Subject: Brick pack clamp for loader cranes, 40 a year

We mount loader cranes on delivery trucks for a chain of builders' merchants. Their drivers need a hydraulic clamp that hangs from the crane and sets down packs of bricks and blocks without pallets.

Packs weigh up to 2,000 kg. They are 600 to 1,100 mm long between the gripped faces, 1,000 to 1,250 mm wide and up to 1,450 mm tall, and must be held near the foot across their full width. The grip must meet EN 13155, with a holding factor of at least 2, and must stay on if a hose bursts or the crane's emergency stop is pressed. On building sites the driver also hangs a catch net under the pack.

The clamp has to turn endlessly under power, at about 20 rpm. Set for small packs, it may measure 2.2 m at most from the crane's bolt to its underside, and 1,250 mm across the gripped width. Please stay under 550 kg, since every kilogram comes off the crane's load.

The boom tip has a lug 60 mm thick, rounded to 60 mm about a hole for a 35 mm bolt. The crane gives 50 l/min at 17 MPa, 20 MPa at most, from two double-acting valve sections. Its four sockets take 1/2 inch ISO 7241-A plugs. A full opening or closing stroke should take no more than 5 s. There is no electric supply at the tip.

The clamps live outdoors, in rain and brick dust, and are greased by the drivers. We expect 25,000 full-load lifts from each.

We need 40 a year and can pay about €9,000 each, with the hoses and everything below the boom's lug included. We can't fund separate tooling.

The designer's answer:

**What the grip has to be**

A 2,000 kg pack weighs 19.6 kN. Rubber on dry brick gives a friction of about 0.6, so a holding factor of 2 on two faces needs 2 × 19.6 / (2 × 0.6) = 32.7 kN on each face. That force acts at the foot of a pack up to 1,450 mm tall, so everything above it is a long lever. This lever, more than the payload, sizes the clamp.

**Jaws that stay parallel**

Pivoting jaws are the simple answer. But each face must move 250 mm between the longest and the shortest pack. On a lever of about 1,140 mm that is a swing of some 13°, and the gripping face would bear on one edge. I let the jaws slide on level arms instead.

Arms in a single lane would have to end at the rotator's axis. At a 600 mm opening that leaves an arm 483 mm long, and with the jaw run out for a 1,100 mm pack only about 175 mm stays in the guide. With greased acetal at a friction of 0.12, tilting would then eat some 70% of the pull. So the two jaws pass each other, in lanes at 83.5 mm centres. Each arm is 1,010 mm long and bears on shoes 544 mm apart. The share that gets through is 1 / (1 + 2 × 0.12 × lever / 544): 57% with the lever of 1,696 mm at full depth, before the cylinder's own losses.

The shoes are U-shaped acetal blocks, 20 in all, milled from flat bar. They are 110 mm long, and their floors fall 0.25 mm toward both ends, so that a tilted arm doesn't ride on an edge. An aluminium shim sets each shoe to its welded arm. They have 5 mm to wear before a screw is reached.

**Two cylinders**

Each jaw has its own cylinder, which closes by pulling, so that the rod can't buckle under the grip. At full depth, with a cylinder efficiency of 0.92, it must pull 32.7 × 1.75 / 0.92 = 62 kN. With a 40 mm rod at 17 MPa, a 75 mm bore gives 54 kN and fails. An 80 mm bore gives 64 kN. An 85 mm bore would take just over 5 s to open on half of the 50 l/min. So it is 80 mm, with 370 mm of stroke: 3.3 s to close and 4.5 s to open.

A 50:50 flow divider on the deck keeps the jaws in step, and relief valves limit closing to 18 MPa and opening to 5 MPa. A pilot-operated check valve is bolted straight onto each gripping port, with no hose between, so a burst hose or a dumped pump leaves the grip on.

**Depth and width without more hydraulics**

Fixed posts long enough for a 1,450 mm pack would bring the clamp to about 2.29 m, over the limit. So box-section legs telescope in the posts by 555 mm, in three steps of 185 mm. Cylinders could drive them, but the price argues for a latch. A flat bar with slots rises from each gripping bar, and a sprung 12 mm pin holds it. The driver sets the bars down and parks both levers. With hands clear, the crane moves the head, and the released pins drop into the next slots. A pin carries half the payload and one leg unit, 10.4 kN, in double shear: 46 MPa. At full depth a stop bolt takes over.

A fixed bar for 1,250 mm packs would use up the whole width allowed, so tubes draw out 160 mm at each end and are locked by a screw. The rubber lies in two staggered lanes, so that one lane is whole where a drawn-out end opens the other.

**The knees**

At 18 MPa and full depth a bar pushes with 35.7 kN. The grip's line lies 42 mm beside the jaw's middle, so one post takes 58% of it, 20.6 kN. Just below the knee, where the side plates become thinner, that makes 20.6 × 1.49 = 30.7 kNm on a section modulus of 67 cm³: about 460 MPa. S355 would yield. Arms, posts and legs are therefore welded boxes of 450 HB wear steel, preheated for welding. The stretched inner flange is one 12.7 mm strip, folded round the knee, so no weld crosses it. The posts lean in by 1.5° and the rubber stands 31 mm proud of them, to keep them off the pack as they spread.

Cast knees would suit the stress, but at 160 a year, with no money for patterns, plate wins. The same goes for the rest: laser-cut plate, sawn tube and turned bar, mostly S355, welded, blasted and painted. The rubber is cut from one extruded profile, in three lengths.

**Hanging and turning**

Payload and clamp weigh about 24 kN. The bought vane rotator carries 45 kN, turns endlessly and passes the clamp's oil through its shaft. Its 900 Nm brings a 2,000 kg pack to 20 rpm in little over a second, and 1.3 mm restrictors in its ports hold it there. A wide bow shackle, 70 mm between its eyes, takes the crane's lug. A welded link joins it to the rotator by a 25.4 mm pin at right angles to the shackle's bolt, so the load hangs plumb both ways.

Four DN10 hoses run from the plugs to the rotator, two go on from its shaft to the valve block, and four from there to the check valves. A steel pipe feeds each cylinder's base side.

**Assembly and service**

The head is welded and painted, then gets its shoes, rotator and complete cylinders. Each jaw is built with its legs, slides into its lanes from outside and is pinned to its rod. Valve block, hoses and suspension follow. Cylinder pins and loaded shoes are greased through nipples. Worn shoes are shimmed, then changed.

**Check against the brief**

- Holding factor 2: met by calculation on dry brick at 17 MPa, 2.4 with the legs up and 2.06 with them down. Side friction in the shoes may take the latter to about 2.02, which is too thin a margin to pass without a test. At 16 MPa it would fall to 1.94, so each crane's pressure is measured before the clamp's first lift, and must reach 17 MPa. Wet or dusty brick: missed at full depth. Its lower friction takes the factor there below 2, so the grip must grow by what a friction test shows, with the opening kept within 5 s; this loads the knees and the belly plate more, and spreads the jaws further. With the legs up the factor stays at 2 or more down to a friction of 0.6 × 2 / 2.4 = 0.5: to be tested on wet and dusty brick.
- EN 13155 beyond the holding factor: not shown. Its other demands on clamps, strength among them, have to be worked through and tested before release.
- Pack length: met with the legs up, where the gap runs from 471 to 1,211 mm. With them down it runs from 442 to 1,182 mm, but there I estimate that each jaw spreads 60 mm under the grip. With piston rods 20 mm longer, a 600 mm pack would use up the whole inward stroke, as 482 + 2 × 60 = 602 mm. With these rods the stroke ends at 442 + 2 × 60 = 562 mm, which leaves 38 mm: met by calculation, the spread to be tested.
- Pack width: met, with 1,396 mm of rubber common to both bars for packs up to 1,250 mm. Grip near the foot: met, as the rubber's middle lies about 50 mm above the bars' underside.
- Pack height: 1,625 mm is clear under the head. The same spread leaves about 8 mm between posts and a 1,450 mm pack: to be tested. Some 13% more grip would use that up, as 8 / 60 = 0.13, so the posts must lean in further as the grip grows.
- Height when set short: met, 1,912 mm of the 2,200 mm allowed. Width: met, 1,134 mm over both bars, of 1,250 mm.
- Mass: estimated at 425 kg; the pieces add up to 487 kg. Either meets 550 kg as drawn; to be weighed. The changes below must together fit into the 63 kg that the higher figure leaves.
- Stroke time: 4.5 s at worst by the flow alone. Opening has only 5 MPa to overcome the losses in hoses and valves, so this is to be tested.
- Endless turning: met. 20 rpm: to be tested.
- Grip after a burst hose or emergency stop: provided for by the check valves, to be tested.
- Crane lug, plugs and supply: met. The 60 mm lug goes into the shackle's 70 mm gap on a 35 mm bolt, the four plugs are 1/2 inch ISO 7241-A, and the hoses are rated at 22.5 MPa against the crane's 20. Nothing needs electricity. Catch net: provided for by two eyes on each jaw, whose strength is to be tested.
- 25,000 full-load lifts: missed at full depth. My estimates for the knees, still to be tested, are 18,000 lifts there and 31,000 with the legs up. Clamps that often work at full depth need their knees inspected. A crack could drop the pack, so the knees also need thicker plate, sized for 25,000 lifts at full depth; this adds mass. Still to be worked out are the plates' sizes under the grip that wet brick asks for, and the room for thicker side plates in the shoes.
- Outdoor use: paint, plating, wipers and grease; to be proved in service.
- €9,000: not costed. Parts, labour and hoses have to be priced before release, with the changes below.
- No separate tooling: missed in one item, the extrusion die for the rubber profile. Its cost has to go into the clamps' price.

One more weak spot is the head's belly plate, where the middle plates' foot welds end. In 9.5 mm plate I estimate local peaks of 610 to 680 MPa at full depth, above the yield of S355. So the plate is 15.9 mm thick, in S690QL, and preheated for welding. Even if the peaks fall only as the thickness grows, they come to 680 × 9.5 / 15.9 = 406 MPa, below its yield of 690 MPa. A stronger steel doesn't make a weld last longer, so these weld ends go on the same inspection list. Whether they last 25,000 lifts at full depth isn't shown: their fatigue life has to be worked out before release, and the plate made thicker there if it falls short.

**Still open**

The model that follows doesn't have these changes yet. Both hold up its release:

- thicker knees
- more grip for wet and dusty brick, with the posts' lean to suit

design.py (build123d, millimetres) builds the pieces and their assembly, and ends with product, the parts list, where each made piece names the folder of its shop programs. Its other words: bodies: what moves as one, the first standing still; joins: how the copies of a body hold; joints: a tree, each at 0 in the pose drawn; flexible: thin and springy; stops: copies that meet at the end of a range; springs: their two ends; cables: drawn only; order: each copy with the way it comes from, and how far; show: about six seconds of the product at work; stands: false if it is held, hung or bolted down; mounted: what a wall, door or bench holds; slack: loose by nature, but captive; along: threaded on before the wire is fixed; part_of: the larger machine; carries: the load of its use; yearly: how many are made in a year; spec: the ratings, loads, sizes and flows of such a product; drives: what moves each axis; tools: tool points with their payload. Part 1 of 3:

FILE: design.py
"""Hydraulic brick clamp for a truck loader crane: two sliding twin-post jaws under an endless rotator."""
import math

from build123d import *


# ---- Layout. Heights count from the top of the arms, depths from a jaw's outer face toward the load.
REACH = 665  # from the rotator's axis to a jaw's outer face, at the top
TOE = 1.5  # below its arms a jaw leans toward the load, and bends back under the grip: by about 20 with the legs up, 60 with them down
LANE = 83.5  # the two jaws pass each other one lane apart
POST_X = 268  # from a jaw's middle to a post's
JAW_OUT, JAW_IN = 123, 247  # travel of a jaw; the gap is 1,210 to 470 with the legs up, which leaves stroke for the jaws' spread on a short pack
T3, T5, T6, T8, T10, T13, T16, T51 = 3.42, 4.76, 6.35, 7.94, 9.53, 12.7, 15.88, 50.8  # stock plate
EDGE_BREAK = 0.3  # on cut edges that a hand meets; left out of the solids
M8_CLEAR, M10_CLEAR, M12_CLEAR = 9, 11, 13.5
M8_WASHER, M12_WASHER = (14.8, 2, 3), (21.1, 2.5, 4)  # DIN 127 B: outside, thickness, width

# ---- Jaw frame. Arm and post are one box of plate, whose sole and front run unbroken down to the post's mouth.
POST_D, STRIP_W = 120, 50.8
SOLE_T, FRONT_T, TOP_T, POST_T = T13, T10, T10, T3
ARM_W, POST_W, POST_MID = STRIP_W + 2 * T5, STRIP_W + 2 * POST_T, (FRONT_T + POST_D - SOLE_T) / 2
MITRE_Z, MITRE = -272, 37  # the seam between the side plates of knee and post, at the outer face
MOUTH_Z, MOUTH = -1040, 11  # the post's lower end, at the outer face
ARM_L, ARM_H = 1010, 134
NOSE_L, NOSE_H = 16, 4  # lead-in on the arm's tail
KNEE_R = 51  # four times the sole's thickness
RIB_L, RIB_Z, RIB_T = 200, -192, T8  # a third web inside the knee
MOUTH_RELIEF, MOUTH_RELIEF_L = 1, 45  # the front's inside falls back toward the mouth, so that a tilted leg bears above its edge
SEAM_BEVEL, SEAM_BEVEL_L = 7, 100  # for the corner welds round the sole's bend and up from the mouth, and the deck's seams with the caps; filled and dressed flush
BEAM_D, BEAM_H, BEAM_TOP, BEAM_AT = 76.2, 88.9, -182, 51
BEAM_WALL, BEAM_R = T6, 2 * T6
BEAM_L = 2 * POST_X - ARM_W
CYLINDER_X, LUG_Z = 88, -63
LUG_R, LUG_GAP, LUG_BACK, LUG_HEEL = 47, 56, 145, 104
NET_EYE_X, NET_EYE_D, NET_EYE_BAR, NET_EYE_R, NET_EYE_LEG = 188, 68, 19.05, 28.5, 56
RAIL_D, RAIL_H, RAIL_WALL, RAIL_R, RAIL_Z = 88.9, 38.1, 3.175, 7, -1017
GUIDE_W, GUIDE_D, GUIDE_TOP, GUIDE_H, LOCK_Z = 25.4, 101.6, -925, 132, -947
GUIDE_WALL, GUIDE_R = T5, 2 * T5  # the depth bar passes even if the tube's corners come half as large again
RAIL_L = POST_X - (POST_W + GUIDE_W) / 2
VENT_D = 4  # under each tube that is welded shut

# ---- Leg unit. A leg is a box of plate, with 1.4 of play a side in its post.
LEG_FLANGE_W, LEG_FLANGE_T, LEG_D, LEG_L = 41, T10, 95, 960
LEG_NOSE_L, LEG_NOSE = 7, 3  # lead-in on the leg's top
LEG_W = LEG_FLANGE_W + 2 * T3
SLEEVE_TOP, SLEEVE_D, BAR_SHIFT = -1153, T6 + T16, 30
SLEEVE_L, SLEEVE_H, SLEEVE_R = 930, 99, 11
SLEEVE_FLANGE = 89  # reaches under the whole of each leg
BAR_Z = SLEEVE_TOP - SLEEVE_H / 2
SHOE_D, SHOE_EAR_R, SHOE_TOE = 70, 36, 19  # behind its shoe the leg runs on down to the sleeve
SHOE_W = LEG_W + 2 * T10
FOOT_L, FOOT_H, FOOT_X = 175, 76, 212
TIE_H, TIE_L, TIE_Z = 50.8, 548, -1095
DEPTH_BAR_W, DEPTH_BAR_TOP, DEPTH_TIP_W, DEPTH_TIP_H = 86.5, -341, 36, 47
DEPTH_STEP, DEPTH_STEPS = 185, 3
DEPTH_SLOT = (30, 16)  # the pin is free over 18 of the crane's travel, and finds its slot with the legs pushed aside
DEPTH_OVER = 5  # on either end stop the pin stands so far clear of its slot's top
DEPTH_TRAVEL = DEPTH_STEP * DEPTH_STEPS
STOP_DEPTH, STOP_FLATS = 33, 18
STOP_Z = GUIDE_TOP + DEPTH_TRAVEL + STOP_FLATS / 2
CLEVIS_FRONT, CLEVIS_H, CLEVIS_R = 40, 76, 40
CLEVIS_PLAY = 0.5  # a side, between welded and painted lugs; the bolt serves as a pin
CLEVIS_BOLT = (70, 28)  # depth, and height over the sleeve

# ---- Depth latch. The crane sets the bars down until both pins are slack; at full depth they are slack as it hangs. A hand draws each lever and parks it in its notch.
# With all hands clear the crane lifts or lowers the head. Then the levers are turned back, and each pin drops into the next slot. Stations count outward from the guide's side.
LATCH_D, LATCH_HOLE, LATCH_TIP, LATCH_TIP_D, LATCH_NOSE = 12, 12.5, 2, 7, 4
LATCH_COLLAR_D, LATCH_COLLAR, LATCH_TRAVEL, LATCH_PARK = 17.3, 16, 26.5, 23
LATCH_BOSS_D, LATCH_BOSS_L, LATCH_BORE, LATCH_SLOT = 27, 57, 17.5, 9.525
LEVER_AT, LEVER_D, LEVER_L, LEVER_BALL, LEVER_STUD, LEVER_STUD_L = 11, 8, 55, 20, 6, 10
LEVER_LEAN = 60  # from plumb: at home its ball stands at the guide's outer corner, clear of the rail
CUP_D, CUP_THREAD_L, CUP_PITCH, CUP_RELIEF, CUP_FLOOR = 31.75, 10, 1.5, 3, 5
CUP_HOLE, CUP_HOLE_DEEP, CUP_SPANNER = 4, 2.5, 20
SPRING_D, SPRING_WIRE, SPRING_COILS, SPRING_FREE = 16, 1.2, 6, 48  # 7 N at rest, 31 N drawn

# ---- Gripping bar. The rubber lies in two staggered lanes, so that one of them is whole wherever a drawn-out end opens the other.
BAR_H, BAR_D, BAR_R = 82.55, 82.55, 9.5
END_WALL, CENTRE_WALL = 3.175, T5
END_IN, END_L, END_TRAVEL, END_SHOWN = 100, 450, 160, 65
CENTRE_L, T_SCREW_X, T_SCREW_TURNS = 196, 76, (35, 57)
T_SCREW_HEAD, T_SCREW_BAR_Z = 31, 24  # the bar swings clear over a foot plate
PEG_HEAD, PEG_HEAD_H, PEG_D, PEG_L, PEG_HOLE = 34, 5, 20, 15, 20.5
RECESS_X, RECESS_L, RECESS_W, RECESS_DEEP = 375, 78, 44, 3
LOCK_X = RECESS_X + (RECESS_L - RECESS_W) / 2
DISC_D, DISC_H, DISC_SINK = 38, 11, 27.4
LOCK_SLOT_W, NUT_PLATE_L, NUT_PLATE_H, T_SCREW_L = 13, 50, 62, 30  # a nut plate can't turn in its tube
PAD_H, PAD_LANE, PAD_GROOVE = 37, 19.5, 4
PAD_T = 40  # 31 proud of the posts; with the toe-in it keeps them off a pack of full height
PAD_GAP, PAD_LAP = 2, 40  # a centre pad reaches so far onto an end tube that is drawn right out
CENTRE_PAD_L = CENTRE_L / 2 + END_IN + END_TRAVEL + PAD_LAP
SHORT_PAD_L = END_L - END_TRAVEL - PAD_LAP - PAD_GAP
CENTRE_PAD_X, SHORT_PAD_X = (CENTRE_PAD_L - CENTRE_L) / 2, (END_L - SHORT_PAD_L) / 2
PAD_STRIP_W, STRIP_SHORT, PAD_PLAY, PAD_WELL = 25.4, 5, 0.4, 22
PAD_BASE, PAD_BOSS_D, PAD_BOSS_HOLE, PAD_BOSS_H = 8, 12.7, 13.5, 17  # a boss passes through the strip; its screw squeezes the rubber under the strip by 0.5
END_PAD_SCREWS, SHORT_PAD_SCREWS = (-160, 160), (-80, 80)
CENTRE_PAD_SCREWS = (-75 - CENTRE_PAD_X, 75 - CENTRE_PAD_X)
PLUG_HEAD, PLUG_DEEP = 5, 17
PLUG_PRESS = 0.06  # the plug's ribs stand 0.5 proud and fold over as it goes in; drawn as fitted

# ---- Head
WEAR_L, WEAR_W, WEAR_FLOOR, WEAR_H = 110, 76.2, 14, 31.75
WEAR_PLAY, WEAR_SIDE, WEAR_FLARE, WEAR_FLARE_L = 0.75, 2.5, 2, 10  # play a side round a welded and straightened arm
WEAR_CROWN, WEAR_RAMP = 0.25, 40  # the floor falls toward both ends as a loaded arm tilts, which keeps it off the edges
WEAR_BEVEL = 5  # clears the head's 4 mm fillet welds
WEAR_PITCH, WEAR_SINK, WEAR_RESERVE = 44, 23, 5
WEAR_GROOVE, WEAR_GROOVE_DEEP, WEAR_GREASE = (50, 6.35), 4, 5
SHIM_T = 1.52  # nominal; each shoe is shimmed to its arm on assembly, and again as it wears
WEAR_END_Y, WEAR_LOW_Y = 369, 175
ROOF_Z = WEAR_PLAY + WEAR_FLOOR + SHIM_T
FLOOR_Z = -ARM_H - ROOF_Z
DECK_Z = ROOF_Z + T16
PLATE_TOP, PLATE_FOOT, PLATE_EDGE = 780, 460, 22
GUIDE_BOX_W = 2 * LANE + T6
HEAD_X = POST_X + GUIDE_BOX_W / 2
CAP_L, CAP_Y, CAP_CORNER, CAP_T = 125, 362, 22, T16
BELLY_T = T16  # for the stress peaks where the inner plates' foot welds end
DECK_W, BELLY_W, TONGUE_IN, TONGUE_END, TONGUE_TIP = 200, 340, 35, 44, 105
TONGUE_ROOT, TONGUE_LAP = 325, 16
BELLY_WINDOW, BELLY_SLOT, PLATE_WINDOW, PLATE_R = (290, 210), (56, 210), (220, 104), 15
TONGUE_WINDOW_X, TONGUE_WINDOW_Y, DECK_WINDOW_W, BELLY_WINDOW_W = -58, 280, 108, 82
# Standard face: rotator flange, four 17.5 holes for M16 on a 140 square
FLANGE_SQUARE, FLANGE_HOLE, FLANGE_W, FLANGE_T, PILOT_D = 140, 17.5, 180, 20, 60

# ---- Cylinder, 80 / 40 x 370. Stations count from the rear pin toward the rod's eye.
BORE, BARREL_D, ROD_D, STROKE = 80, 95.25, 40, JAW_OUT + JAW_IN
EYE_D, EYE_FLAT, EYE_FLOAT = 63.5, 24, 3  # both eyes float between their lugs, so that the shoes' play can't bend the rod
EYE_L = LUG_GAP - 2 * EYE_FLOAT
EYE_BEVEL = 13
REAR_Y, REAR_LUG_FRONT, REAR_LUG_BACK = 325, 34, 38
BASE_BOSS, BASE_T, BASE_SPIGOT, BASE_PLAY, WELD_BEVEL = 16, 14, 8, 0.1, 5
PISTON_D, PISTON_L, PISTON_NOSE_D, PISTON_NOSE = BORE - 0.4, 60, 56, 18
TAPE_T, TAPE_W, TAPE_AT = 1.5, 9.8, (21, 47.2)
PISTON_SEAL_D, SEAL_GROOVE, PISTON_SEAL_AT = BORE - 10, 8, 35
STUD_D, STUD_L, STUD_TAPPED, STUD_DRILLED, FINE_PITCH, RELIEF = 30, 35, 39, 45, 2, 5
SET_SCREW_D, SET_SCREW_L = 6, 20  # they lock the piston on its stud and the gland on the barrel's end
GLAND_D, GLAND_HEAD = 106, 22
GLAND_IN, GLAND_NOSE_D, GLAND_NOSE = 74, 68, 30  # the long nose keeps land and O-ring clear of the port's weld
GLAND_THREAD, GLAND_THREAD_L, GLAND_PLAY, GLAND_MOUTH, LEAD_IN = BORE + 4, 24, 0.1, 43, 4
O_RING_D, O_RING_CORD, O_RING_GROOVE, O_RING_AT = BORE - 5, 3, 5.4, 33  # the groove takes the O-ring and one back-up ring
BACKUP_T, BACKUP_CUT, BACKUP_BIAS = 1.25, 0.2, 22  # on the O-ring's dry side it shuts the gap between gland and barrel
BACKUP_AT = O_RING_AT + O_RING_GROOVE - BACKUP_T
ROD_SEAL_D, ROD_SEAL_H, ROD_SEAL_AT, WIPER_D, WIPER_GROOVE, WIPER_AT = ROD_D + 10, 7, GLAND_IN - 8, ROD_D + 8, 5, GLAND_IN + 14
SEAL_SQUEEZE = 0.7  # lip seals are drawn so far into what they press on: 14 to 18% of their section
SPANNER_HOLE, SPANNER_DEEP, GLAND_SPANNER, PISTON_SPANNER = 8, 10, 80, 36
BARREL_AT = EYE_FLAT + BASE_BOSS + BASE_T
BARREL_L = BASE_SPIGOT + PISTON_L + STROKE + GLAND_IN
GLAND_AT = BARREL_AT + BARREL_L - GLAND_IN
PISTON_AT = BARREL_AT + BASE_SPIGOT + JAW_IN
# Standard face: G3/8 oil ports, ISO 228
PORT_D, PORT_PITCH, PORT_HOLE = 16.66, 1.337, 8
BOSS_D, BOSS_H, BOSS_SEAT, BOSS_SEAT_L = 28, 15, 45.5, 32
PORTS_AT = (22, BARREL_L - GLAND_IN + 7)  # along the barrel
BANJO_H, BANJO_ROOM, BANJO_FLATS, BANJO_HEAD, DRILLING = 18, 21, 22, 7, 7
LOCK_VALVE_W, LOCK_VALVE_H, LOCK_VALVE_AT = 48, 38, (-16, 18, 80)  # along the rod from its banjo bolt: foot, body, end
LOCK_PORTS, LOCK_PORT_Z = (64, 32), 24  # for the base side and the rod side
PIPE_D, PIPE_ASIDE, PIPE_JOG, PIPE_IN = 12, 16, 30, 10
PIPE_DIP, PIPE_STRAIGHT = 6, 27  # it dips under the deck, since the cylinder rises with its gripping jaw and as the shoes wear
PIN_D, PIN_PLAY, PIN_HOLE, PIN_STUB, PIN_TIP = 30, 0.04, 30.2, 24, 3
PIN_L = LUG_GAP + 2 * T13 + PIN_TIP
GREASE_D, GREASE_DEEP, GREASE_CROSS, GREASE_AT, NIPPLE_TAPPED = 7, 52, 4, 47, 8
FLAG_R, FLAG_TIP_R, FLAG_L = 36, 14, 62
BUSH_D, BUSH_L = 34, 20

# ---- Rotator, hanger and valve block
SHAFT_D, JOURNAL_D, ROTOR_D, SHAFT_PORT_Z = 90, 70, 110, 72
HOUSING_Z = (94, 128, 153, 204, 227, 264)  # nose, lower ring, stator, upper ring, top body, its end
HOUSING_R = (52, 70, 76, 66, 60)  # nose, its shoulder, rings, stator, top body
TIE_BOLTS, TIE_BOLT_R, TIE_LUG_R = 12, 74, 12
ROTATOR_LUG_W, ROTATOR_LUG_R, HANGER_PIN_Z = 73, 33, 305
ROTATOR_PORT_X, ROTATOR_PORT_Z, ROTATOR_PORTS = 62, 247, (-45, -15, 15, 45)
GUARD_X, GUARD_W, GUARD_Z, GUARD_H = 142, 132, 186, 56
HANGER_PIN_D, HANGER_HOLE, HANGER_PIN_FRONT, HANGER_PIN_BACK = 25.4, 25.8, 320, 95
HANGER_GAP, HANGER_R, HANGER_TOP_W, HANGER_L = 75, 38, 60, 195
COLLAR_D, COLLAR_L, COLLAR_PLAY, CROSS_PIN_D = 44, 20, 0.1, 8
COLLAR_Y = HANGER_GAP / 2 + T13 + 0.5 + COLLAR_L / 2
SHACKLE_Z, SHACKLE_BAR, SHACKLE_R, SHACKLE_DROP = 661, 32, 66, 106
SHACKLE_X, SHACKLE_EYE, SHACKLE_EYE_W, SHACKLE_BOLT = 52, 72, 34, 35
SHACKLE_THREAD, SHACKLE_THREAD_L, SHACKLE_NUT_H = 30, 34, 20
CROWN_T, CROWN_LEG = 28, 103
CROWN_SLOT_L, CROWN_SLOT = 88, 38  # passes the shackle's eye edgewise
SADDLE_R = 12
SEAT_Z = SHACKLE_Z - SHACKLE_DROP - SADDLE_R - math.sqrt((SHACKLE_R - SHACKLE_BAR / 2 - SADDLE_R) ** 2 - (T51 / 2 - SADDLE_R) ** 2)  # the crown rests on the bow here
LOOP_BAR, LOOP_X, LOOP_LEG, LOOP_Z = 9.525, 18, 42, 410
LOOP_R = HANGER_GAP / 2 + T13 + LOOP_BAR / 2
VALVE_X, VALVE_SIZE, VALVE_PORT_Z, VALVE_PORTS = 140, (70, 150, 52), 34, (-50, -16, 16, 50)
VALVE_SCREWS, VALVE_SINK = ((-22, -33), (-22, 33)), 9
HOSE_D, STUD_IN, STRAIGHT_L, ELBOW_RISE, ELBOW_OUT, COUPLER_L, FERRULE = 16, 12, 46, 53, 47, 90, 24
HOSE_BEND, HOSE_STEP = 50, (-9, 16, 3)  # least bend radius of compact DN10 hose, 22.5 MPa; from one crane hose to the next
HOSE_DIP = (63, 22)  # run and rise from a lock valve up over the deck
COUPLERS = [(-461 - 18 * k, -125 + 27 * k, 1085 + 8 * k) for k in range(4)]  # at the boom's tip

UP, DOWN = (Align.CENTER, Align.CENTER, Align.MIN), (Align.CENTER, Align.CENTER, Align.MAX)
X, Y, Z = (1, 0, 0), (0, 1, 0), (0, 0, 1)


def tan(degrees):
    return math.tan(math.radians(degrees))


def toed(depth, z):
    """Where a point of the leaning jaw lies, in the level arm's depth and height."""
    return tuple(Vector(depth, z).rotate(Axis.Z, TOE))[:2]


ROD_PIN_DEPTH, CYLINDER_Z = toed(LUG_R, LUG_Z)
ROD_L = REAR_Y + REACH - ROD_PIN_DEPTH - EYE_FLAT - (PISTON_AT + PISTON_L - STUD_L)


def at(origin, z_dir, x_dir=None):
    return Plane(origin=origin, x_dir=x_dir, z_dir=z_dir).location


def half_section(*points):
    """Half of a turned piece, as (radius, height) points."""
    with BuildSketch(Plane.XZ) as section:
        with BuildLine():
            Polyline(*points, close=True)
        make_face()
    return section.sketch


def outline(*points, rounded=None):
    """A flat outline; rounded gives the radius at some of its corners, by their number."""
    with BuildSketch() as flat:
        with BuildLine():
            Polyline(*points, close=True)
        make_face()
        for k, radius in (rounded or {}).items():
            fillet(flat.vertices().sort_by_distance((*points[k], 0))[0], radius)
    face = flat.sketch.face()
    return face if face.normal_at().Z > 0 else -face


def tube_section(w, h, wall, r, on=Plane.XY):
    with BuildSketch(on) as section:
        RectangleRounded(w, h, r)
        RectangleRounded(w - 2 * wall, h - 2 * wall, r - wall, mode=Mode.SUBTRACT)
    return section.sketch


def u_bar(radius, leg):
    """The centre line of a U, whose legs start on y = 0."""
    with BuildLine() as path:
        Line((-radius, 0), (-radius, leg))
        ThreePointArc((-radius, leg), (0, leg + radius), (radius, leg))
        Line((radius, leg), (radius, 0))
    return path.wire()


def drill_point(d, angle=140):
    return d / 2 / tan(angle / 2)


# ======== Head ========
def make_guide_plate():
    height = ROOF_Z - FLOOR_Z
    half = [(PLATE_FOOT / 2, -height), (PLATE_TOP / 2, -PLATE_EDGE), (PLATE_TOP / 2, 0)]
    with BuildPart() as plate:
        extrude(outline(*half, *[(-x, y) for x, y in half[::-1]], rounded={1: PLATE_R, 4: PLATE_R}), T6)
    return plate.part


def make_inner_plate():
    """Open under the deck, where the two jaws' shear forces cancel."""
    with BuildPart() as plate:
        add(make_guide_plate())
        with BuildSketch():
            with Locations((0, (FLOOR_Z - ROOF_Z) / 2)):
                RectangleRounded(*PLATE_WINDOW, 2 * PLATE_R)
        extrude(amount=T6, mode=Mode.SUBTRACT)
    return plate.part


def over_shoes(offsets, *stations):
    """Where the wear shoes' screws or nipples pass a plate over or under one guide."""
    return [(x, y + dy) for x in (-LANE / 2, LANE / 2) for y in stations for dy in offsets]


def both_halves(points):
    return [*points, *[(-x, -y) for x, y in points]]


FLANGE_BOLTS = both_halves([(FLANGE_SQUARE / 2, y) for y in (-FLANGE_SQUARE / 2, FLANGE_SQUARE / 2)])
WEAR_SCREWS = (-WEAR_PITCH / 2, WEAR_PITCH / 2)
DECK_SCREWS = both_halves([(POST_X + x, y) for x, y in over_shoes(WEAR_SCREWS, 0)])
BELLY_SCREWS, BELLY_NIPPLES = (both_halves([(POST_X + x, y) for x, y in over_shoes(offsets, -WEAR_LOW_Y, WEAR_LOW_Y)]) for offsets in (WEAR_SCREWS, [0]))
CAP_SCREWS, CAP_NIPPLES = (over_shoes(offsets, WEAR_END_Y - CAP_Y) for offsets in (WEAR_SCREWS, [0]))
DECK_TAPS = [(VALVE_X + x, y) for x, y in VALVE_SCREWS]
TONGUE = [(-TONGUE_IN, REAR_Y + TONGUE_END), (-TONGUE_IN - TONGUE_TIP, REAR_Y + TONGUE_END)]  # carries a cylinder's rear lugs
CAP_SIDE, CAP_END = GUIDE_BOX_W - HEAD_X, CAP_Y - CAP_L / 2
NOTCH = [(CAP_SIDE, TONGUE_ROOT), (CAP_SIDE, CAP_END), (CAP_SIDE - TONGUE_LAP, CAP_END)]


def make_guide_cap():
    with BuildPart() as cap:
        with BuildSketch() as flat:
            Rectangle(GUIDE_BOX_W, CAP_L)
            chamfer(flat.vertices().group_by(Axis.Y)[-1], CAP_CORNER)
            with Locations(*CAP_SCREWS):
                Circle(M10_CLEAR / 2, mode=Mode.SUBTRACT)
            with Locations(*CAP_NIPPLES):
                Circle(8 / 2, mode=Mode.SUBTRACT)  # M8 x 1
        extrude(amount=CAP_T)
    return cap.part


def tongue_windows(width, start):
    """Both tongues are open between their edges, which carry the cylinders' pull."""
    with BuildSketch() as windows:
        with Locations(*both_halves([(TONGUE_WINDOW_X - width / 2, (start + TONGUE_WINDOW_Y) / 2)])):
            RectangleRounded(width, TONGUE_WINDOW_Y - start, PLATE_R)
    return windows.sketch


def make_deck():
    """Each tongue is notched round the corner of a guide cap and welded to it, and so takes the arm's side thrust from the cap."""
    half = [(HEAD_X, DECK_W / 2), (-TONGUE_IN, DECK_W / 2), *TONGUE, *NOTCH, (CAP_SIDE - TONGUE_LAP, DECK_W / 2), (-HEAD_X, DECK_W / 2)]
    with BuildPart() as deck:
        extrude(outline(*both_halves(half), rounded={k + n: PLATE_R for k in (1, 2, 3, 7) for n in (0, len(half))}), T16)
        with BuildSketch():
            Circle(PILOT_D / 2 + 0.25)
            add(tongue_windows(DECK_WINDOW_W, DECK_W / 2))
            for d, points in ((FLANGE_HOLE, FLANGE_BOLTS), (M10_CLEAR, DECK_SCREWS), (8, DECK_TAPS)):
                with Locations(*points):
                    Circle(d / 2)
        extrude(amount=T16, mode=Mode.SUBTRACT)
        chamfer([edge for x, y in both_halves([(CAP_SIDE, CAP_END)]) for edge in deck.edges().group_by(Axis.Z)[-1].sort_by_distance((x, y, T16))[:2]], SEAM_BEVEL)
    return deck.part


def make_belly_plate():
    inner = HEAD_X - GUIDE_BOX_W
    half = [(HEAD_X, PLATE_FOOT / 2), (inner, PLATE_FOOT / 2), (inner, BELLY_W / 2), (-TONGUE_IN, BELLY_W / 2), *TONGUE, (-inner, PLATE_FOOT / 2), (-HEAD_X, PLATE_FOOT / 2)]
    with BuildPart() as belly:
        extrude(outline(*both_halves(half), rounded={k + n: PLATE_R for k in (2, 3, 4, 5) for n in (0, len(half))}), BELLY_T)
        with BuildSketch():
            RectangleRounded(*BELLY_WINDOW, 2 * PLATE_R)  # reaches the rotator's bolts
            with Locations(*both_halves([(POST_X + x, 0) for x in (-LANE / 2, LANE / 2)])):
                SlotOverall(BELLY_SLOT[1], BELLY_SLOT[0], rotation=90)  # sheds grit, and reaches the middle shoes' screws
            add(tongue_windows(BELLY_WINDOW_W, BELLY_W / 2))
            with Locations(*BELLY_SCREWS):
                Circle(M10_CLEAR / 2)
            with Locations(*BELLY_NIPPLES):
                Circle(8 / 2)  # M8 x 1
        extrude(amount=BELLY_T, mode=Mode.SUBTRACT)
    return belly.part


def make_rear_lug():
    """About the pin; it stands between the belly plate and the deck."""
    with BuildPart() as lug:
        with BuildSketch():
            with Locations((-REAR_LUG_FRONT, FLOOR_Z - CYLINDER_Z)):
                Rectangle(REAR_LUG_FRONT + REAR_LUG_BACK, ROOF_Z - FLOOR_Z, align=Align.MIN)
            Circle(PIN_HOLE / 2, mode=Mode.SUBTRACT)
            with Locations((0, -FLAG_L)):
                Circle(8 / 2, mode=Mode.SUBTRACT)  # M8, for the flag
        extrude(amount=T13)
    return lug.part


WEAR_HALF = ARM_W / 2 + WEAR_SIDE
WEAR_WALL = [(-WEAR_L / 2, WEAR_HALF + WEAR_FLARE), (-WEAR_L / 2 + WEAR_FLARE_L, WEAR_HALF), (WEAR_L / 2 - WEAR_FLARE_L, WEAR_HALF), (WEAR_L / 2, WEAR_HALF + WEAR_FLARE)]
WEAR_WELL_Z = WEAR_FLOOR - WEAR_RESERVE + WEAR_SINK / 2 - 1.12 * 10  # where an M10 screw's countersink begins


def make_wear_shoe():
    ramp = [(WEAR_L / 2 - WEAR_RAMP, WEAR_FLOOR), (WEAR_L / 2, WEAR_FLOOR - WEAR_CROWN), (WEAR_L / 2, WEAR_H)]
    with BuildPart() as shoe:
        Box(WEAR_L, WEAR_W, WEAR_H, align=UP)
        chamfer(shoe.edges().filter_by(Axis.X).group_by(Axis.Z)[0], WEAR_BEVEL)
        with BuildPart(mode=Mode.SUBTRACT):  # the channel, flared and ramped at both ends
            extrude(outline(*both_halves(WEAR_WALL)), WEAR_H)
            with BuildSketch(Plane.XZ):
                Polygon(*ramp, *[(-x, z) for x, z in ramp[::-1]], align=None)
            extrude(amount=WEAR_W / 2, both=True, mode=Mode.INTERSECT)
        with Locations(*[(x, 0, WEAR_WELL_Z) for x in WEAR_SCREWS]):
            CounterSinkHole(M10_CLEAR / 2, WEAR_SINK / 2, counter_sink_angle=90)
            Cylinder(WEAR_SINK / 2, WEAR_H, align=UP, mode=Mode.SUBTRACT)
        with BuildSketch(Plane.XY.offset(WEAR_FLOOR)):  # spreads the grease across the arm
            SlotOverall(*WEAR_GROOVE, rotation=90)
        extrude(amount=-WEAR_GROOVE_DEEP, mode=Mode.SUBTRACT)
        Hole(WEAR_GREASE / 2)
    return shoe.part


def make_shoe_shim():
    with BuildPart() as shim:
        with BuildSketch():
            RectangleRounded(WEAR_L, WEAR_W - 2 * WEAR_BEVEL, 3)
            Circle(WEAR_GREASE / 2, mode=Mode.SUBTRACT)
            with Locations(*[(x, 0) for x in WEAR_SCREWS]):
                Circle(M10_CLEAR / 2, mode=Mode.SUBTRACT)
        extrude(amount=SHIM_T)
    return shim.part


# ======== Jaw frame ========
def mitre_z(depth):
    return MITRE_Z - depth * tan(MITRE)


def mouth_z(depth):
    return MOUTH_Z - depth * tan(MOUTH)


def corner(depth, z):
    """Where a face of the leaning post meets a face of the level arm."""
    return depth / math.cos(math.radians(TOE)) - z * tan(TOE), z


STRIP_END = ARM_L - NOSE_L


def make_arm_cheek():
    with BuildPart() as cheek:
        extrude(outline((0, 0), toed(0, MITRE_Z), toed(POST_D, mitre_z(POST_D)), corner(POST_D, -ARM_H),
                        (STRIP_END, -ARM_H), (ARM_L, -ARM_H + NOSE_H), (ARM_L, -NOSE_H), (STRIP_END, 0), rounded={3: KNEE_R}), T5)
    return cheek.part


def make_post():
    """One of a post's two side plates."""
    with BuildPart() as side:
        extrude(outline((0, MITRE_Z), (0, MOUTH_Z), (POST_D, mouth_z(POST_D)), (POST_D, mitre_z(POST_D))), POST_T)
    return side.part


def strip(length, width, thickness):
    with BuildPart() as flat:
        Box(length, width, thickness, align=(Align.MIN, Align.CENTER, Align.MIN))
    return flat.part


def make_arm_top():
    return strip(STRIP_END, STRIP_W, TOP_T)


FRONT_TOP = -TOP_T - FRONT_T * tan(TOE)


def make_arm_front():
    """The mouth lies at x = 0 and the outer face on z = 0."""
    with BuildPart() as front:
        add(strip(FRONT_TOP - MOUTH_Z, STRIP_W, FRONT_T))
        with BuildSketch(Plane.XZ):
            Polygon((0, FRONT_T - MOUTH_RELIEF), (MOUTH_RELIEF_L, FRONT_T), (0, FRONT_T), align=None)
        extrude(amount=STRIP_W / 2, both=True, mode=Mode.SUBTRACT)
        with BuildSketch(Plane.YZ):
            Polygon((STRIP_W / 2 - SEAM_BEVEL, 0), (STRIP_W / 2, 0), (STRIP_W / 2, SEAM_BEVEL), align=None)
            mirror(about=Plane.YZ)
        extrude(amount=SEAM_BEVEL_L, mode=Mode.SUBTRACT)
    return front.part


SOLE_Z = -ARM_H + SOLE_T / 2
SOLE_CORNER, SOLE_FOOT = corner(POST_D - SOLE_T / 2, SOLE_Z), toed(POST_D - SOLE_T / 2, mouth_z(POST_D - SOLE_T))
KNEE_CENTRE = corner(POST_D + KNEE_R, -ARM_H - KNEE_R)


def make_arm_sole():
    """The flange that the grip stretches: no weld crosses it between the arm's tail and the post's mouth."""
    with BuildPart() as sole:
        with BuildLine():
            FilletPolyline((STRIP_END, SOLE_Z), SOLE_CORNER, SOLE_FOOT, radius=KNEE_R + SOLE_T / 2)
        with BuildSketch(Plane.YZ.offset(STRIP_END)):
            with Locations((SOLE_Z, 0)):
                Rectangle(SOLE_T, STRIP_W)
        sweep()
        with BuildSketch(Plane(origin=KNEE_CENTRE, x_dir=Y, z_dir=X)):
            Polygon((KNEE_R, STRIP_W / 2 - SEAM_BEVEL), (KNEE_R + SEAM_BEVEL, STRIP_W / 2), (KNEE_R, STRIP_W / 2), align=None)
            mirror(about=Plane.XZ)
        revolve(axis=Axis(KNEE_CENTRE, Z), revolution_arc=90 + TOE, mode=Mode.SUBTRACT)
    return sole.part


def make_knee_rib():
    """Stands midway between the cheeks, and holds the sole's bend to the knee's outer corner."""
    with BuildPart() as rib:
        extrude(outline(corner(FRONT_T, -TOP_T), toed(FRONT_T, RIB_Z), toed(POST_D - SOLE_T, RIB_Z), corner(POST_D - SOLE_T, SOLE_T - ARM_H),
                        (RIB_L, SOLE_T - ARM_H), (RIB_L, -TOP_T), rounded={3: KNEE_R + SOLE_T}), RIB_T)
    return rib.part


def make_cross_beam():
    with BuildPart() as beam:
        extrude(tube_section(BEAM_D, BEAM_H, BEAM_WALL, BEAM_R), BEAM_L)
        with Locations(at((0, -BEAM_H / 2, BEAM_L / 2), (0, -1, 0))):
            Hole(VENT_D / 2, BEAM_WALL)
    return beam.part


def make_cylinder_lug():
    """About the pin; it straddles the cross beam."""
    beam_top, beam_foot = BEAM_TOP - LUG_Z, BEAM_TOP - BEAM_H - LUG_Z + BEAM_R
    back = LUG_BACK - LUG_R
    touch = math.atan2(beam_top, back) + math.acos(LUG_R / math.hypot(back, beam_top))
    with BuildPart() as lug:
        with BuildSketch():
            with BuildLine():
                edge = Polyline((-LUG_R, 0), (-LUG_R, beam_foot), (LUG_HEEL - LUG_R, beam_foot), (back, beam_top), (LUG_R * math.cos(touch), LUG_R * math.sin(touch)))
                ThreePointArc(edge @ 1, (0, LUG_R), edge @ 0)
            make_face()
            with Locations((BEAM_AT - LUG_R, beam_top - BEAM_H)):
                RectangleRounded(BEAM_D + 0.5, 2 * BEAM_H, BEAM_R, mode=Mode.SUBTRACT)
            Circle(PIN_HOLE / 2, mode=Mode.SUBTRACT)
            with Locations((0, -FLAG_L)):
                Circle(8 / 2, mode=Mode.SUBTRACT)  # M8, for the flag
        extrude(amount=T13)
    return lug.part


def make_net_eye():
    with BuildPart() as eye:
        with BuildSketch(Plane.XZ):
            with Locations((-NET_EYE_R, 0)):
                Circle(NET_EYE_BAR / 2)
        sweep(path=u_bar(NET_EYE_R, NET_EYE_LEG))
    return eye.part


def make_lower_rail():
    with BuildPart() as rail:
        extrude(tube_section(RAIL_D, RAIL_H, RAIL_WALL, RAIL_R), RAIL_L)
        with Locations(at((0, -RAIL_H / 2, RAIL_L / 2), (0, -1, 0))):
            Hole(VENT_D / 2, RAIL_WALL)
    return rail.part


GUIDE_LOCK = LOCK_Z - GUIDE_TOP + GUIDE_H


def make_depth_guide():
    with BuildPart() as guide:
        extrude(tube_section(GUIDE_W, GUIDE_D, GUIDE_WALL, GUIDE_R), GUIDE_H)
        with Locations(Location((0, 0, GUIDE_LOCK), (0, 90, 0))):
            Cylinder(LATCH_HOLE / 2, GUIDE_W, mode=Mode.SUBTRACT)
    return guide.part


# ======== Depth latch ========
GATE_AT, NOTCH_AT = LEVER_AT + LATCH_TRAVEL, LEVER_AT + LATCH_PARK + (LATCH_SLOT - LEVER_D) / 2


def make_latch_boss():
    """The lever runs out along the slot, turns a quarter through the gate, and falls back into the notch."""
    r, bore = LATCH_BOSS_D / 2, LATCH_BORE / 2
    with BuildPart() as boss:
        revolve(half_section((bore, 0), (r, 0), (r, LATCH_BOSS_L - 1), (r - 1, LATCH_BOSS_L), (bore, LATCH_BOSS_L)))  # M27 x 1.5 on its end
        with BuildSketch(Plane.XZ):
            SlotCenterPoint((0, (LEVER_AT + GATE_AT) / 2), (0, GATE_AT), LATCH_SLOT)
        extrude(amount=r, mode=Mode.SUBTRACT)
        with BuildSketch(Plane.YZ):
            SlotCenterPoint((-r, GATE_AT), (0, GATE_AT), LATCH_SLOT)
            SlotCenterPoint((0, (NOTCH_AT + GATE_AT) / 2), (0, GATE_AT), LATCH_SLOT)
        extrude(amount=-r, mode=Mode.SUBTRACT)
    return boss.part


def make_latch_cup():
    """Its floor, on z = 0, is screwed against the boss's end with threadlocker; a pin spanner fits the two holes."""
    r, seat = CUP_D / 2, LATCH_BOSS_D / 2
    with BuildPart() as cup:
        revolve(half_section((0, 0), (seat, 0), (seat, -CUP_THREAD_L), (r, -CUP_THREAD_L), (r, CUP_FLOOR - 2), (r - 2, CUP_FLOOR), (0, CUP_FLOOR)))  # M27 x 1.5
        with Locations((-CUP_SPANNER / 2, 0, CUP_FLOOR), (CUP_SPANNER / 2, 0, CUP_FLOOR)):
            Hole(CUP_HOLE / 2, CUP_HOLE_DEEP)
    return cup.part


LATCH_START, LATCH_END = -GUIDE_W - LATCH_TIP, LATCH_BOSS_L - LATCH_TRAVEL


def make_depth_pin():
    """Its collar stops on the guide, and its stem on the cup's floor."""
    r, collar = LATCH_D / 2, LATCH_COLLAR_D / 2
    with BuildPart() as pin:
        revolve(half_section((0, LATCH_START), (LATCH_TIP_D / 2, LATCH_START), (r, LATCH_START + LATCH_NOSE), (r, 0), (collar, 0), (collar, LATCH_COLLAR), (r, LATCH_COLLAR),
                             (r, LATCH_END - 1), (r - 1, LATCH_END), (0, LATCH_END)))
        with Locations(Location((0, 0, LEVER_AT), (0, 90, 0))):
            Cylinder(LEVER_STUD / 2, 2 * LATCH_COLLAR_D, mode=Mode.SUBTRACT)  # M6
    return pin.part


SPRING_FITTED = LATCH_BOSS_L - LATCH_COLLAR


def make_latch_spring():
    with BuildPart() as spring:
        Cylinder(SPRING_D / 2, SPRING_FITTED, align=UP)
        Hole(SPRING_D / 2 - SPRING_WIRE)
    return spring.part


# ======== Leg unit ========
def make_leg():
    """One of a leg's two side plates."""
    half = [(LEG_D / 2, 0), (LEG_D / 2, LEG_L - LEG_NOSE_L), (LEG_D / 2 - LEG_NOSE, LEG_L)]
    with BuildPart() as side:
        extrude(outline(*half, *[(-x, y) for x, y in half[::-1]]), T3)
    return side.part


def make_leg_flange():
    return strip(LEG_L - LEG_NOSE_L, LEG_FLANGE_W, LEG_FLANGE_T)


LEG_BACK = POST_MID + LEG_D / 2
SHOE_TOP, SHOE_EAR = (mouth_z(depth) - DEPTH_OVER - SLEEVE_TOP for depth in (T6, LEG_BACK))


def make_shoe_cheek():
    """Its slanted top is the stop against the post's end."""
    with BuildPart() as cheek:
        with BuildSketch():
            with BuildLine():
                edge = Polyline((SHOE_D, SHOE_EAR - T6 - SHOE_EAR_R), (SHOE_D, 0), (T6, 0), (T6, SHOE_TOP), (LEG_BACK, SHOE_EAR), (LEG_BACK, SHOE_EAR - T6))
                RadiusArc(edge @ 1, edge @ 0, -SHOE_EAR_R)
            make_face()
        extrude(amount=T10)
    return cheek.part


SHOE_H = SHOE_TOP + SHOE_TOE


def make_shoe_front():
    with BuildPart() as front:
        Box(SHOE_W, SHOE_H, T6, align=UP)
    return front.part


def make_foot_plate():
    with BuildPart() as plate:
        with BuildSketch():
            RectangleRounded(FOOT_L, FOOT_H, 3)
        extrude(amount=SLEEVE_D - T6)
    return plate.part


def make_leg_tie():
    with BuildPart() as tie:
        Box(T6, TIE_H, TIE_L)
    return tie.part


SLEEVE_HOLES = [(PEG_HOLE, 0), *[(M12_CLEAR, s * x) for x in (T_SCREW_X, LOCK_X) for s in (-1, 1)]]


def make_sleeve():
    """A channel along x; the web's outer face lies on z = 0."""
    with BuildPart() as sleeve:
        with BuildSketch(Plane.YZ):
            with Locations((0, SLEEVE_FLANGE)):
                RectangleRounded(SLEEVE_H, 2 * SLEEVE_FLANGE, SLEEVE_R + T6)
                RectangleRounded(SLEEVE_H - 2 * T6, 2 * (SLEEVE_FLANGE - T6), SLEEVE_R, mode=Mode.SUBTRACT)
            Rectangle(SLEEVE_H, SLEEVE_FLANGE, align=(Align.CENTER, Align.MIN), mode=Mode.INTERSECT)
        extrude(amount=SLEEVE_L / 2, both=True)
        for d, x in SLEEVE_HOLES:
            with Locations((x, 0)):
                Cylinder(d / 2, T6, align=UP, mode=Mode.SUBTRACT)
        with BuildSketch():
            with Locations((-RECESS_X, 0), (RECESS_X, 0)):
                SlotOverall(RECESS_L, RECESS_W)
        extrude(amount=RECESS_DEEP, mode=Mode.SUBTRACT)
    return sleeve.part


def make_centre_peg():
    with BuildPart() as peg:
        revolve(half_section((0, -PEG_HEAD_H), (PEG_HEAD / 2 - 1, -PEG_HEAD_H), (PEG_HEAD / 2, 1 - PEG_HEAD_H), (PEG_HEAD / 2, 0), (PEG_D / 2, 0),
                             (PEG_D / 2, PEG_L - 2), (PEG_D / 2 - 2, PEG_L), (0, PEG_L)))
    return peg.part


def make_depth_lug():
    with BuildPart() as lug:
        extrude(outline((CLEVIS_FRONT, 0), (LEG_BACK, 0), (LEG_BACK, CLEVIS_H), (CLEVIS_FRONT, CLEVIS_H), rounded={3: CLEVIS_R}), T8)
        with Locations(CLEVIS_BOLT):
            Cylinder(M12_CLEAR / 2, T8, align=UP, mode=Mode.SUBTRACT)
    return lug.part


DEPTH_SLOTS = [(POST_MID, LOCK_Z - SLEEVE_TOP + (LATCH_D - DEPTH_SLOT[0]) / 2 + k * DEPTH_STEP + DEPTH_OVER * (k == DEPTH_STEPS)) for k in range(DEPTH_STEPS + 1)]
STOP_HOLE = (STOP_DEPTH, STOP_Z - SLEEVE_TOP)


def make_depth_bar():
    """The legs hang on the pin by a slot's top; at full depth they hang on the stop bolt."""
    front, back, top = POST_MID - DEPTH_BAR_W / 2, POST_MID + DEPTH_BAR_W / 2, DEPTH_BAR_TOP - SLEEVE_TOP
    with BuildPart() as bar:
        extrude(outline((front, 1), (back, 1), (back, top - DEPTH_TIP_H), (front + DEPTH_TIP_W, top), (front, top), rounded={k: 5 for k in range(5)}), T10)
        with BuildSketch():
            with Locations(*DEPTH_SLOTS):
                SlotOverall(*DEPTH_SLOT, rotation=90)
            with Locations(STOP_HOLE, CLEVIS_BOLT):
                Circle(M12_CLEAR / 2)
        extrude(amount=T10, mode=Mode.SUBTRACT)
    return bar.part


# ======== Gripping bar: tubes lie along x, their outer wall on z = 0, the rubber on top ========
BAR_PLANE = Plane.YZ.shift_origin((0, 0, BAR_D / 2))
LOCK_SLOT_L = END_TRAVEL + 12  # its ends meet the M12 lock screw
LOCK_SLOT_X = LOCK_X - END_TRAVEL / 2 - END_IN - END_L / 2


def make_end_tube():
    with BuildPart() as tube:
        extrude(tube_section(BAR_H, BAR_D, END_WALL, BAR_R, BAR_PLANE), END_L / 2, both=True)
        with BuildSketch():
            with Locations((LOCK_SLOT_X, 0)):
                SlotOverall(LOCK_SLOT_L, LOCK_SLOT_W)
        extrude(amount=END_WALL, mode=Mode.SUBTRACT)
    return tube.part


def make_centre_tube():
    with BuildPart() as tube:
        extrude(tube_section(BAR_H, BAR_D, CENTRE_WALL, BAR_R, BAR_PLANE), CENTRE_L / 2, both=True)
        Cylinder(PEG_HOLE / 2, CENTRE_WALL, align=UP, mode=Mode.SUBTRACT)
        with Locations((-T_SCREW_X, 0), (T_SCREW_X, 0)):
            Cylinder(M12_CLEAR / 2, CENTRE_WALL, align=UP, mode=Mode.SUBTRACT)
    return tube.part


def make_pad_boss():
    with BuildPart() as boss:
        Cylinder(PAD_BOSS_D / 2, PAD_BOSS_H, align=UP)
        Hole(8 / 2)  # M8
    return boss.part


def make_nut_plate():
    with BuildPart() as plate:
        with BuildSketch():
            RectangleRounded(NUT_PLATE_L, NUT_PLATE_H, 2)
            Circle(12 / 2, mode=Mode.SUBTRACT)  # M12
        extrude(amount=T13)
    return plate.part


def make_lock_disc():
    with BuildPart() as disc:
        revolve(half_section((M12_CLEAR / 2, 0), (DISC_D / 2, 0), (DISC_D / 2, DISC_H - 1), (DISC_D / 2 - 1, DISC_H), (DISC_SINK / 2, DISC_H), (M12_CLEAR / 2, DISC_H - (DISC_SINK - M12_CLEAR) / 2)))
    return disc.part


PAD_OUTLINE = [(-PAD_H / 2, 0), (PAD_H / 2, 0), (PAD_H / 2, PAD_T - PAD_GROOVE), (PAD_H / 2 - PAD_GROOVE, PAD_T), (PAD_GROOVE, PAD_T), (0, PAD_T - PAD_GROOVE),
               (-PAD_GROOVE, PAD_T), (PAD_GROOVE - PAD_H / 2, PAD_T), (-PAD_H / 2, PAD_T - PAD_GROOVE)]
PAD_CHANNEL = [(s * (PAD_STRIP_W + PAD_PLAY) / 2, PAD_BASE + h) for s, h in ((-1, 0), (1, 0), (1, T10 + PAD_PLAY), (-1, T10 + PAD_PLAY))]


def rubber_pad(length, screws):
    """A ribbed profile with a channel for the strip that clamps it."""
    with BuildPart() as pad:
        with BuildSketch(Plane.YZ):
            Polygon(*PAD_OUTLINE, align=None)
            Polygon(*PAD_CHANNEL, align=None, mode=Mode.SUBTRACT)
        extrude(amount=length / 2, both=True)
        with Locations(*[(x, 0, PAD_T) for x in screws]):
            Hole(PAD_WELL / 2)
    return pad.part


def pad_strip(length, screws):
    with BuildPart() as bar:
        Box(length - 2 * STRIP_SHORT, PAD_STRIP_W, T10, align=UP)
        with Locations(*[(x, 0, T10) for x in screws]):
            Hole(PAD_BOSS_HOLE / 2)
    return bar.part


def make_end_pad():
    return rubber_pad(END_L, END_PAD_SCREWS)


def make_short_pad():
    return rubber_pad(SHORT_PAD_L, SHORT_PAD_SCREWS)


def make_centre_pad():
    return rubber_pad(CENTRE_PAD_L, CENTRE_PAD_SCREWS)


def make_end_strip():
    return pad_strip(END_L, END_PAD_SCREWS)


def make_short_strip():
    return pad_strip(SHORT_PAD_L, SHORT_PAD_SCREWS)


def make_centre_strip():
    """Carries its rubber across the gap to the end tube."""
    return pad_strip(CENTRE_PAD_L, CENTRE_PAD_SCREWS)


# ======== Cylinder: the axis is z, the ports face +x ========
THREAD_CORE = GLAND_THREAD - 1.08 * FINE_PITCH
THREAD_END = BARREL_L - GLAND_THREAD_L


def make_barrel():
    r = BARREL_D / 2
    with BuildPart() as barrel:
        revolve(half_section((BORE / 2, 0), (r - WELD_BEVEL, 0), (r, WELD_BEVEL), (r, BARREL_L), (GLAND_THREAD / 2, BARREL_L), (GLAND_THREAD / 2, THREAD_END - RELIEF),
                             (THREAD_CORE / 2, THREAD_END - RELIEF), (BORE / 2, THREAD_END - RELIEF - LEAD_IN)))
        with Locations(*[Location((BOSS_SEAT, 0, z), (0, 90, 0)) for z in PORTS_AT]):
            Box(BOSS_SEAT_L, BARREL_D, BOSS_H, align=UP, mode=Mode.SUBTRACT)
            Cylinder(PORT_HOLE / 2, BOSS_SEAT, align=DOWN, mode=Mode.SUBTRACT)
    return barrel.part


BASE_L = BASE_BOSS + BASE_T + BASE_SPIGOT


def make_cylinder_base():
    r, spigot, seat = BARREL_D / 2, (BORE - BASE_PLAY) / 2, BASE_BOSS + BASE_T
    with BuildPart() as base:
        revolve(half_section((0, 0), (ROD_D / 2 - EYE_BEVEL, 0), (ROD_D / 2, EYE_BEVEL), (ROD_D / 2, BASE_BOSS), (r - 2, BASE_BOSS), (r, BASE_BOSS + 2),
                             (r, seat - WELD_BEVEL), (r - WELD_BEVEL, seat), (spigot, seat), (spigot, BASE_L - 1), (spigot - 1, BASE_L), (0, BASE_L)))
    return base.part

def make_cylinder_eye():
    """Thick tube with a flat on +x for the weld; the seat of its two bushes is bored to H7 after welding."""
    half = [(BUSH_D / 2, EYE_L / 2 - 1), (BUSH_D / 2 + 0.5, EYE_L / 2), (EYE_D / 2 - 1, EYE_L / 2), (EYE_D / 2, EYE_L / 2 - 1)]
    with BuildPart() as eye:
        revolve(half_section(*half, *[(r, -z) for r, z in half[::-1]]))
        with Locations((EYE_FLAT, 0, 0)):
            Box(EYE_D, EYE_D, EYE_D, align=(Align.MIN, Align.CENTER, Align.CENTER), mode=Mode.SUBTRACT)
    return eye.part


def make_port_boss():
    with BuildPart() as boss:
        revolve(half_section((PORT_D / 2, 0), (BOSS_D / 2, 0), (BOSS_D / 2, BOSS_H - 1), (BOSS_D / 2 - 1, BOSS_H), (PORT_D / 2, BOSS_H)))
    return boss.part


STUD_RELIEF_D, GLAND_RELIEF_D = STUD_D - 1.5 * FINE_PITCH, GLAND_THREAD - 1.5 * FINE_PITCH
ROD_NOSE_D = ROD_D - 2 * LEAD_IN * tan(20)


def make_piston_rod():
    r = ROD_D / 2
    with BuildPart() as rod:
        revolve(half_section((0, 0), (STUD_D / 2 - 1.5, 0), (STUD_D / 2, 1.5), (STUD_D / 2, STUD_L - RELIEF), (STUD_RELIEF_D / 2, STUD_L - RELIEF), (STUD_RELIEF_D / 2, STUD_L),
                             (ROD_NOSE_D / 2, STUD_L), (r, STUD_L + LEAD_IN), (r, ROD_L - EYE_BEVEL), (r - EYE_BEVEL, ROD_L), (0, ROD_L)))
    return rod.part


PISTON_GROOVES = [(BORE - 2 * TAPE_T, TAPE_AT[0], TAPE_W), (PISTON_SEAL_D, PISTON_SEAL_AT, SEAL_GROOVE), (BORE - 2 * TAPE_T, TAPE_AT[1], TAPE_W)]
STUD_CORE = STUD_D - FINE_PITCH
PISTON_LOCK_AT = TAPE_AT[1] + TAPE_W / 2  # the set screw lies under the rod side's guide tape


def make_piston():
    r, floor = PISTON_D / 2, PISTON_L - STUD_DRILLED
    with BuildPart() as piston:
        revolve(half_section((0, 0), (PISTON_NOSE_D / 2 - 1, 0), (PISTON_NOSE_D / 2, 1), (PISTON_NOSE_D / 2, PISTON_NOSE),
                             (r - 1, PISTON_NOSE), (r, PISTON_NOSE + 1), (r, PISTON_L - 1), (r - 1, PISTON_L),
                             (STUD_D / 2, PISTON_L), (STUD_D / 2, PISTON_L - STUD_TAPPED), (STUD_CORE / 2, PISTON_L - STUD_TAPPED), (STUD_CORE / 2, floor), (0, floor)))
        for d, z, w in PISTON_GROOVES:
            revolve(half_section((d / 2, z), (BORE, z), (BORE, z + w), (d / 2, z + w)), mode=Mode.SUBTRACT)
        with Locations((-PISTON_SPANNER / 2, 0), (PISTON_SPANNER / 2, 0)):
            Cylinder(SPANNER_HOLE / 2, SPANNER_DEEP, align=UP, mode=Mode.SUBTRACT)
        with Locations(at((r, 0, PISTON_LOCK_AT), X)):
            Hole(SET_SCREW_D / 2, r)  # M6
    return piston.part


GLAND_L, GLAND_BORE, GLAND_LAND = GLAND_IN + GLAND_HEAD, ROD_D + GLAND_PLAY, BORE - GLAND_PLAY
GLAND_THREAD_AT, GLAND_LOCK_R = GLAND_IN - GLAND_THREAD_L, (GLAND_THREAD + BARREL_D) / 4
GLAND_GROOVES = [(ROD_SEAL_D, ROD_SEAL_AT, SEAL_GROOVE), (WIPER_D, WIPER_AT, WIPER_GROOVE)]


def make_gland():
    land, thread = GLAND_LAND / 2, GLAND_THREAD / 2
    with BuildPart() as gland:
        revolve(half_section((GLAND_BORE / 2, 0), (GLAND_NOSE_D / 2 - 1, 0), (GLAND_NOSE_D / 2, 1), (GLAND_NOSE_D / 2, GLAND_NOSE), (land - 1, GLAND_NOSE), (land, GLAND_NOSE + 1),
                             (land, GLAND_THREAD_AT), (thread, GLAND_THREAD_AT + FINE_PITCH), (thread, GLAND_IN - RELIEF), (GLAND_RELIEF_D / 2, GLAND_IN - RELIEF), (GLAND_RELIEF_D / 2, GLAND_IN),
                             (GLAND_D / 2 - 1, GLAND_IN), (GLAND_D / 2, GLAND_IN + 1), (GLAND_D / 2, GLAND_L - 4), (GLAND_D / 2 - 4, GLAND_L),
                             (GLAND_MOUTH / 2, GLAND_L), (GLAND_MOUTH / 2, WIPER_AT + WIPER_GROOVE), (GLAND_BORE / 2, WIPER_AT + WIPER_GROOVE)))
        revolve(half_section((O_RING_D / 2, O_RING_AT), (BORE, O_RING_AT), (BORE, O_RING_AT + O_RING_GROOVE), (O_RING_D / 2, O_RING_AT + O_RING_GROOVE)), mode=Mode.SUBTRACT)
        for d, z, w in GLAND_GROOVES:
            with Locations((0, 0, z)):
                Cylinder(d / 2, w, align=UP, mode=Mode.SUBTRACT)
        with Locations((-GLAND_SPANNER / 2, 0, GLAND_L), (GLAND_SPANNER / 2, 0, GLAND_L)):
            Hole(SPANNER_HOLE / 2, SPANNER_DEEP)
        with Locations((0, -GLAND_LOCK_R, GLAND_L)):
            Hole(SET_SCREW_D / 2, GLAND_HEAD)  # M6
    return gland.part


def make_cylinder_pin():
    """The flag's underside lies on z = 0; grease runs from the nipple to the gap between the bushes."""
    r, floor = (PIN_D - PIN_PLAY) / 2, T6 - GREASE_DEEP
    with BuildPart() as pin:
        revolve(half_section((0, -PIN_L), (r - 2, -PIN_L), (r, 2 - PIN_L), (r, 0), (PIN_STUB / 2, 0), (PIN_STUB / 2, T6 - 2), (PIN_STUB / 2 - 2, T6), (8 / 2, T6), (8 / 2, T6 - NIPPLE_TAPPED),
                             (GREASE_D / 2, T6 - NIPPLE_TAPPED), (GREASE_D / 2, floor), (0, floor - drill_point(GREASE_D))))
        with Locations(Location((0, 0, T6 - GREASE_AT), (0, 90, 0))):
            Cylinder(GREASE_CROSS / 2, PIN_D, mode=Mode.SUBTRACT)
    return pin.part


def make_pin_flag():
    lean = math.acos((FLAG_R - FLAG_TIP_R) / FLAG_L)
    c, s = math.cos(lean), math.sin(lean)
    with BuildPart() as flag:
        with BuildSketch():
            with BuildLine():
                upper = Line((FLAG_R * c, FLAG_R * s), (FLAG_L + FLAG_TIP_R * c, FLAG_TIP_R * s))
                lower = Line((FLAG_R * c, -FLAG_R * s), (FLAG_L + FLAG_TIP_R * c, -FLAG_TIP_R * s))
                ThreePointArc(upper @ 0, (-FLAG_R, 0), lower @ 0)
                ThreePointArc(upper @ 1, (FLAG_L + FLAG_TIP_R, 0), lower @ 1)
            make_face()
            Circle(PIN_STUB / 2 + 0.15, mode=Mode.SUBTRACT)
            with Locations((FLAG_L, 0)):
                Circle(M8_CLEAR / 2, mode=Mode.SUBTRACT)
        extrude(amount=T6, dir=Z)
    return flag.part


# ======== Hanger ========
def make_hanger_side():
    with BuildPart() as side:
        with BuildSketch() as flat:
            with BuildLine():
                edge = Polyline((HANGER_R, 0), (HANGER_TOP_W / 2, HANGER_L), (-HANGER_TOP_W / 2, HANGER_L), (-HANGER_R, 0))
                ThreePointArc(edge @ 1, (0, -HANGER_R), edge @ 0)
            make_face()
            fillet(flat.vertices().group_by(Axis.Y)[-1], 20)
            Circle(HANGER_HOLE / 2, mode=Mode.SUBTRACT)
        extrude(amount=T13)
    return side.part


def make_hanger_crown():
    """A closed link round the shackle's bow, which bears on its rounded saddle. Its width passes the rotator's torque to the bow, and its foot ties the two sides together against it."""
    with BuildPart() as crown:
        with BuildSketch():
            with Locations((0, -CROWN_LEG)):
                SlotOverall(2 * (CROWN_LEG + CROWN_T), HANGER_GAP, rotation=90)
                Rectangle(HANGER_GAP, 2 * CROWN_LEG, align=(Align.CENTER, Align.MAX), mode=Mode.SUBTRACT)
            with Locations((0, -CROWN_SLOT_L / 2)):
                SlotOverall(CROWN_SLOT_L, CROWN_SLOT, rotation=90, mode=Mode.SUBTRACT)
        extrude(amount=T51)
        fillet([edge for face in crown.faces().filter_by(Plane.XY) for edge in face.inner_wires()[0].edges()], SADDLE_R)
    return crown.part


def make_hose_loop():
    with BuildPart() as loop:
        with BuildSketch(Plane.XZ):
            with Locations((-LOOP_R, 0)):
                Circle(LOOP_BAR / 2)
        sweep(path=u_bar(LOOP_R, LOOP_LEG))
    return loop.part


def make_hanger_pin():
    """Its long end serves as a handle."""
    with BuildPart() as pin:
        with Locations((0, 0, -HANGER_PIN_BACK)):
            Cylinder(HANGER_PIN_D / 2, HANGER_PIN_BACK + HANGER_PIN_FRONT, align=UP)
        chamfer(pin.edges().filter_by(GeomType.CIRCLE), 2)
        with Locations(*[Location((0, 0, z), (0, 90, 0)) for z in (-COLLAR_Y, COLLAR_Y)]):
            Cylinder(CROSS_PIN_D / 2, COLLAR_D, mode=Mode.SUBTRACT)
    return pin.part


def make_pin_collar():
    with BuildPart() as collar:
        Cylinder(COLLAR_D / 2, COLLAR_L)
        chamfer(collar.edges().filter_by(GeomType.CIRCLE), 1)
        Hole((HANGER_PIN_D + COLLAR_PLAY) / 2)
        Cylinder(CROSS_PIN_D / 2, COLLAR_D, rotation=(0, 90, 0), mode=Mode.SUBTRACT)
    return collar.part


# ======== Bought units ========
def hexagon(flats, z=0):
    with BuildSketch(Plane.XY.offset(z)) as section:
        RegularPolygon(flats / 2, 6, major_radius=False)
    return section.sketch
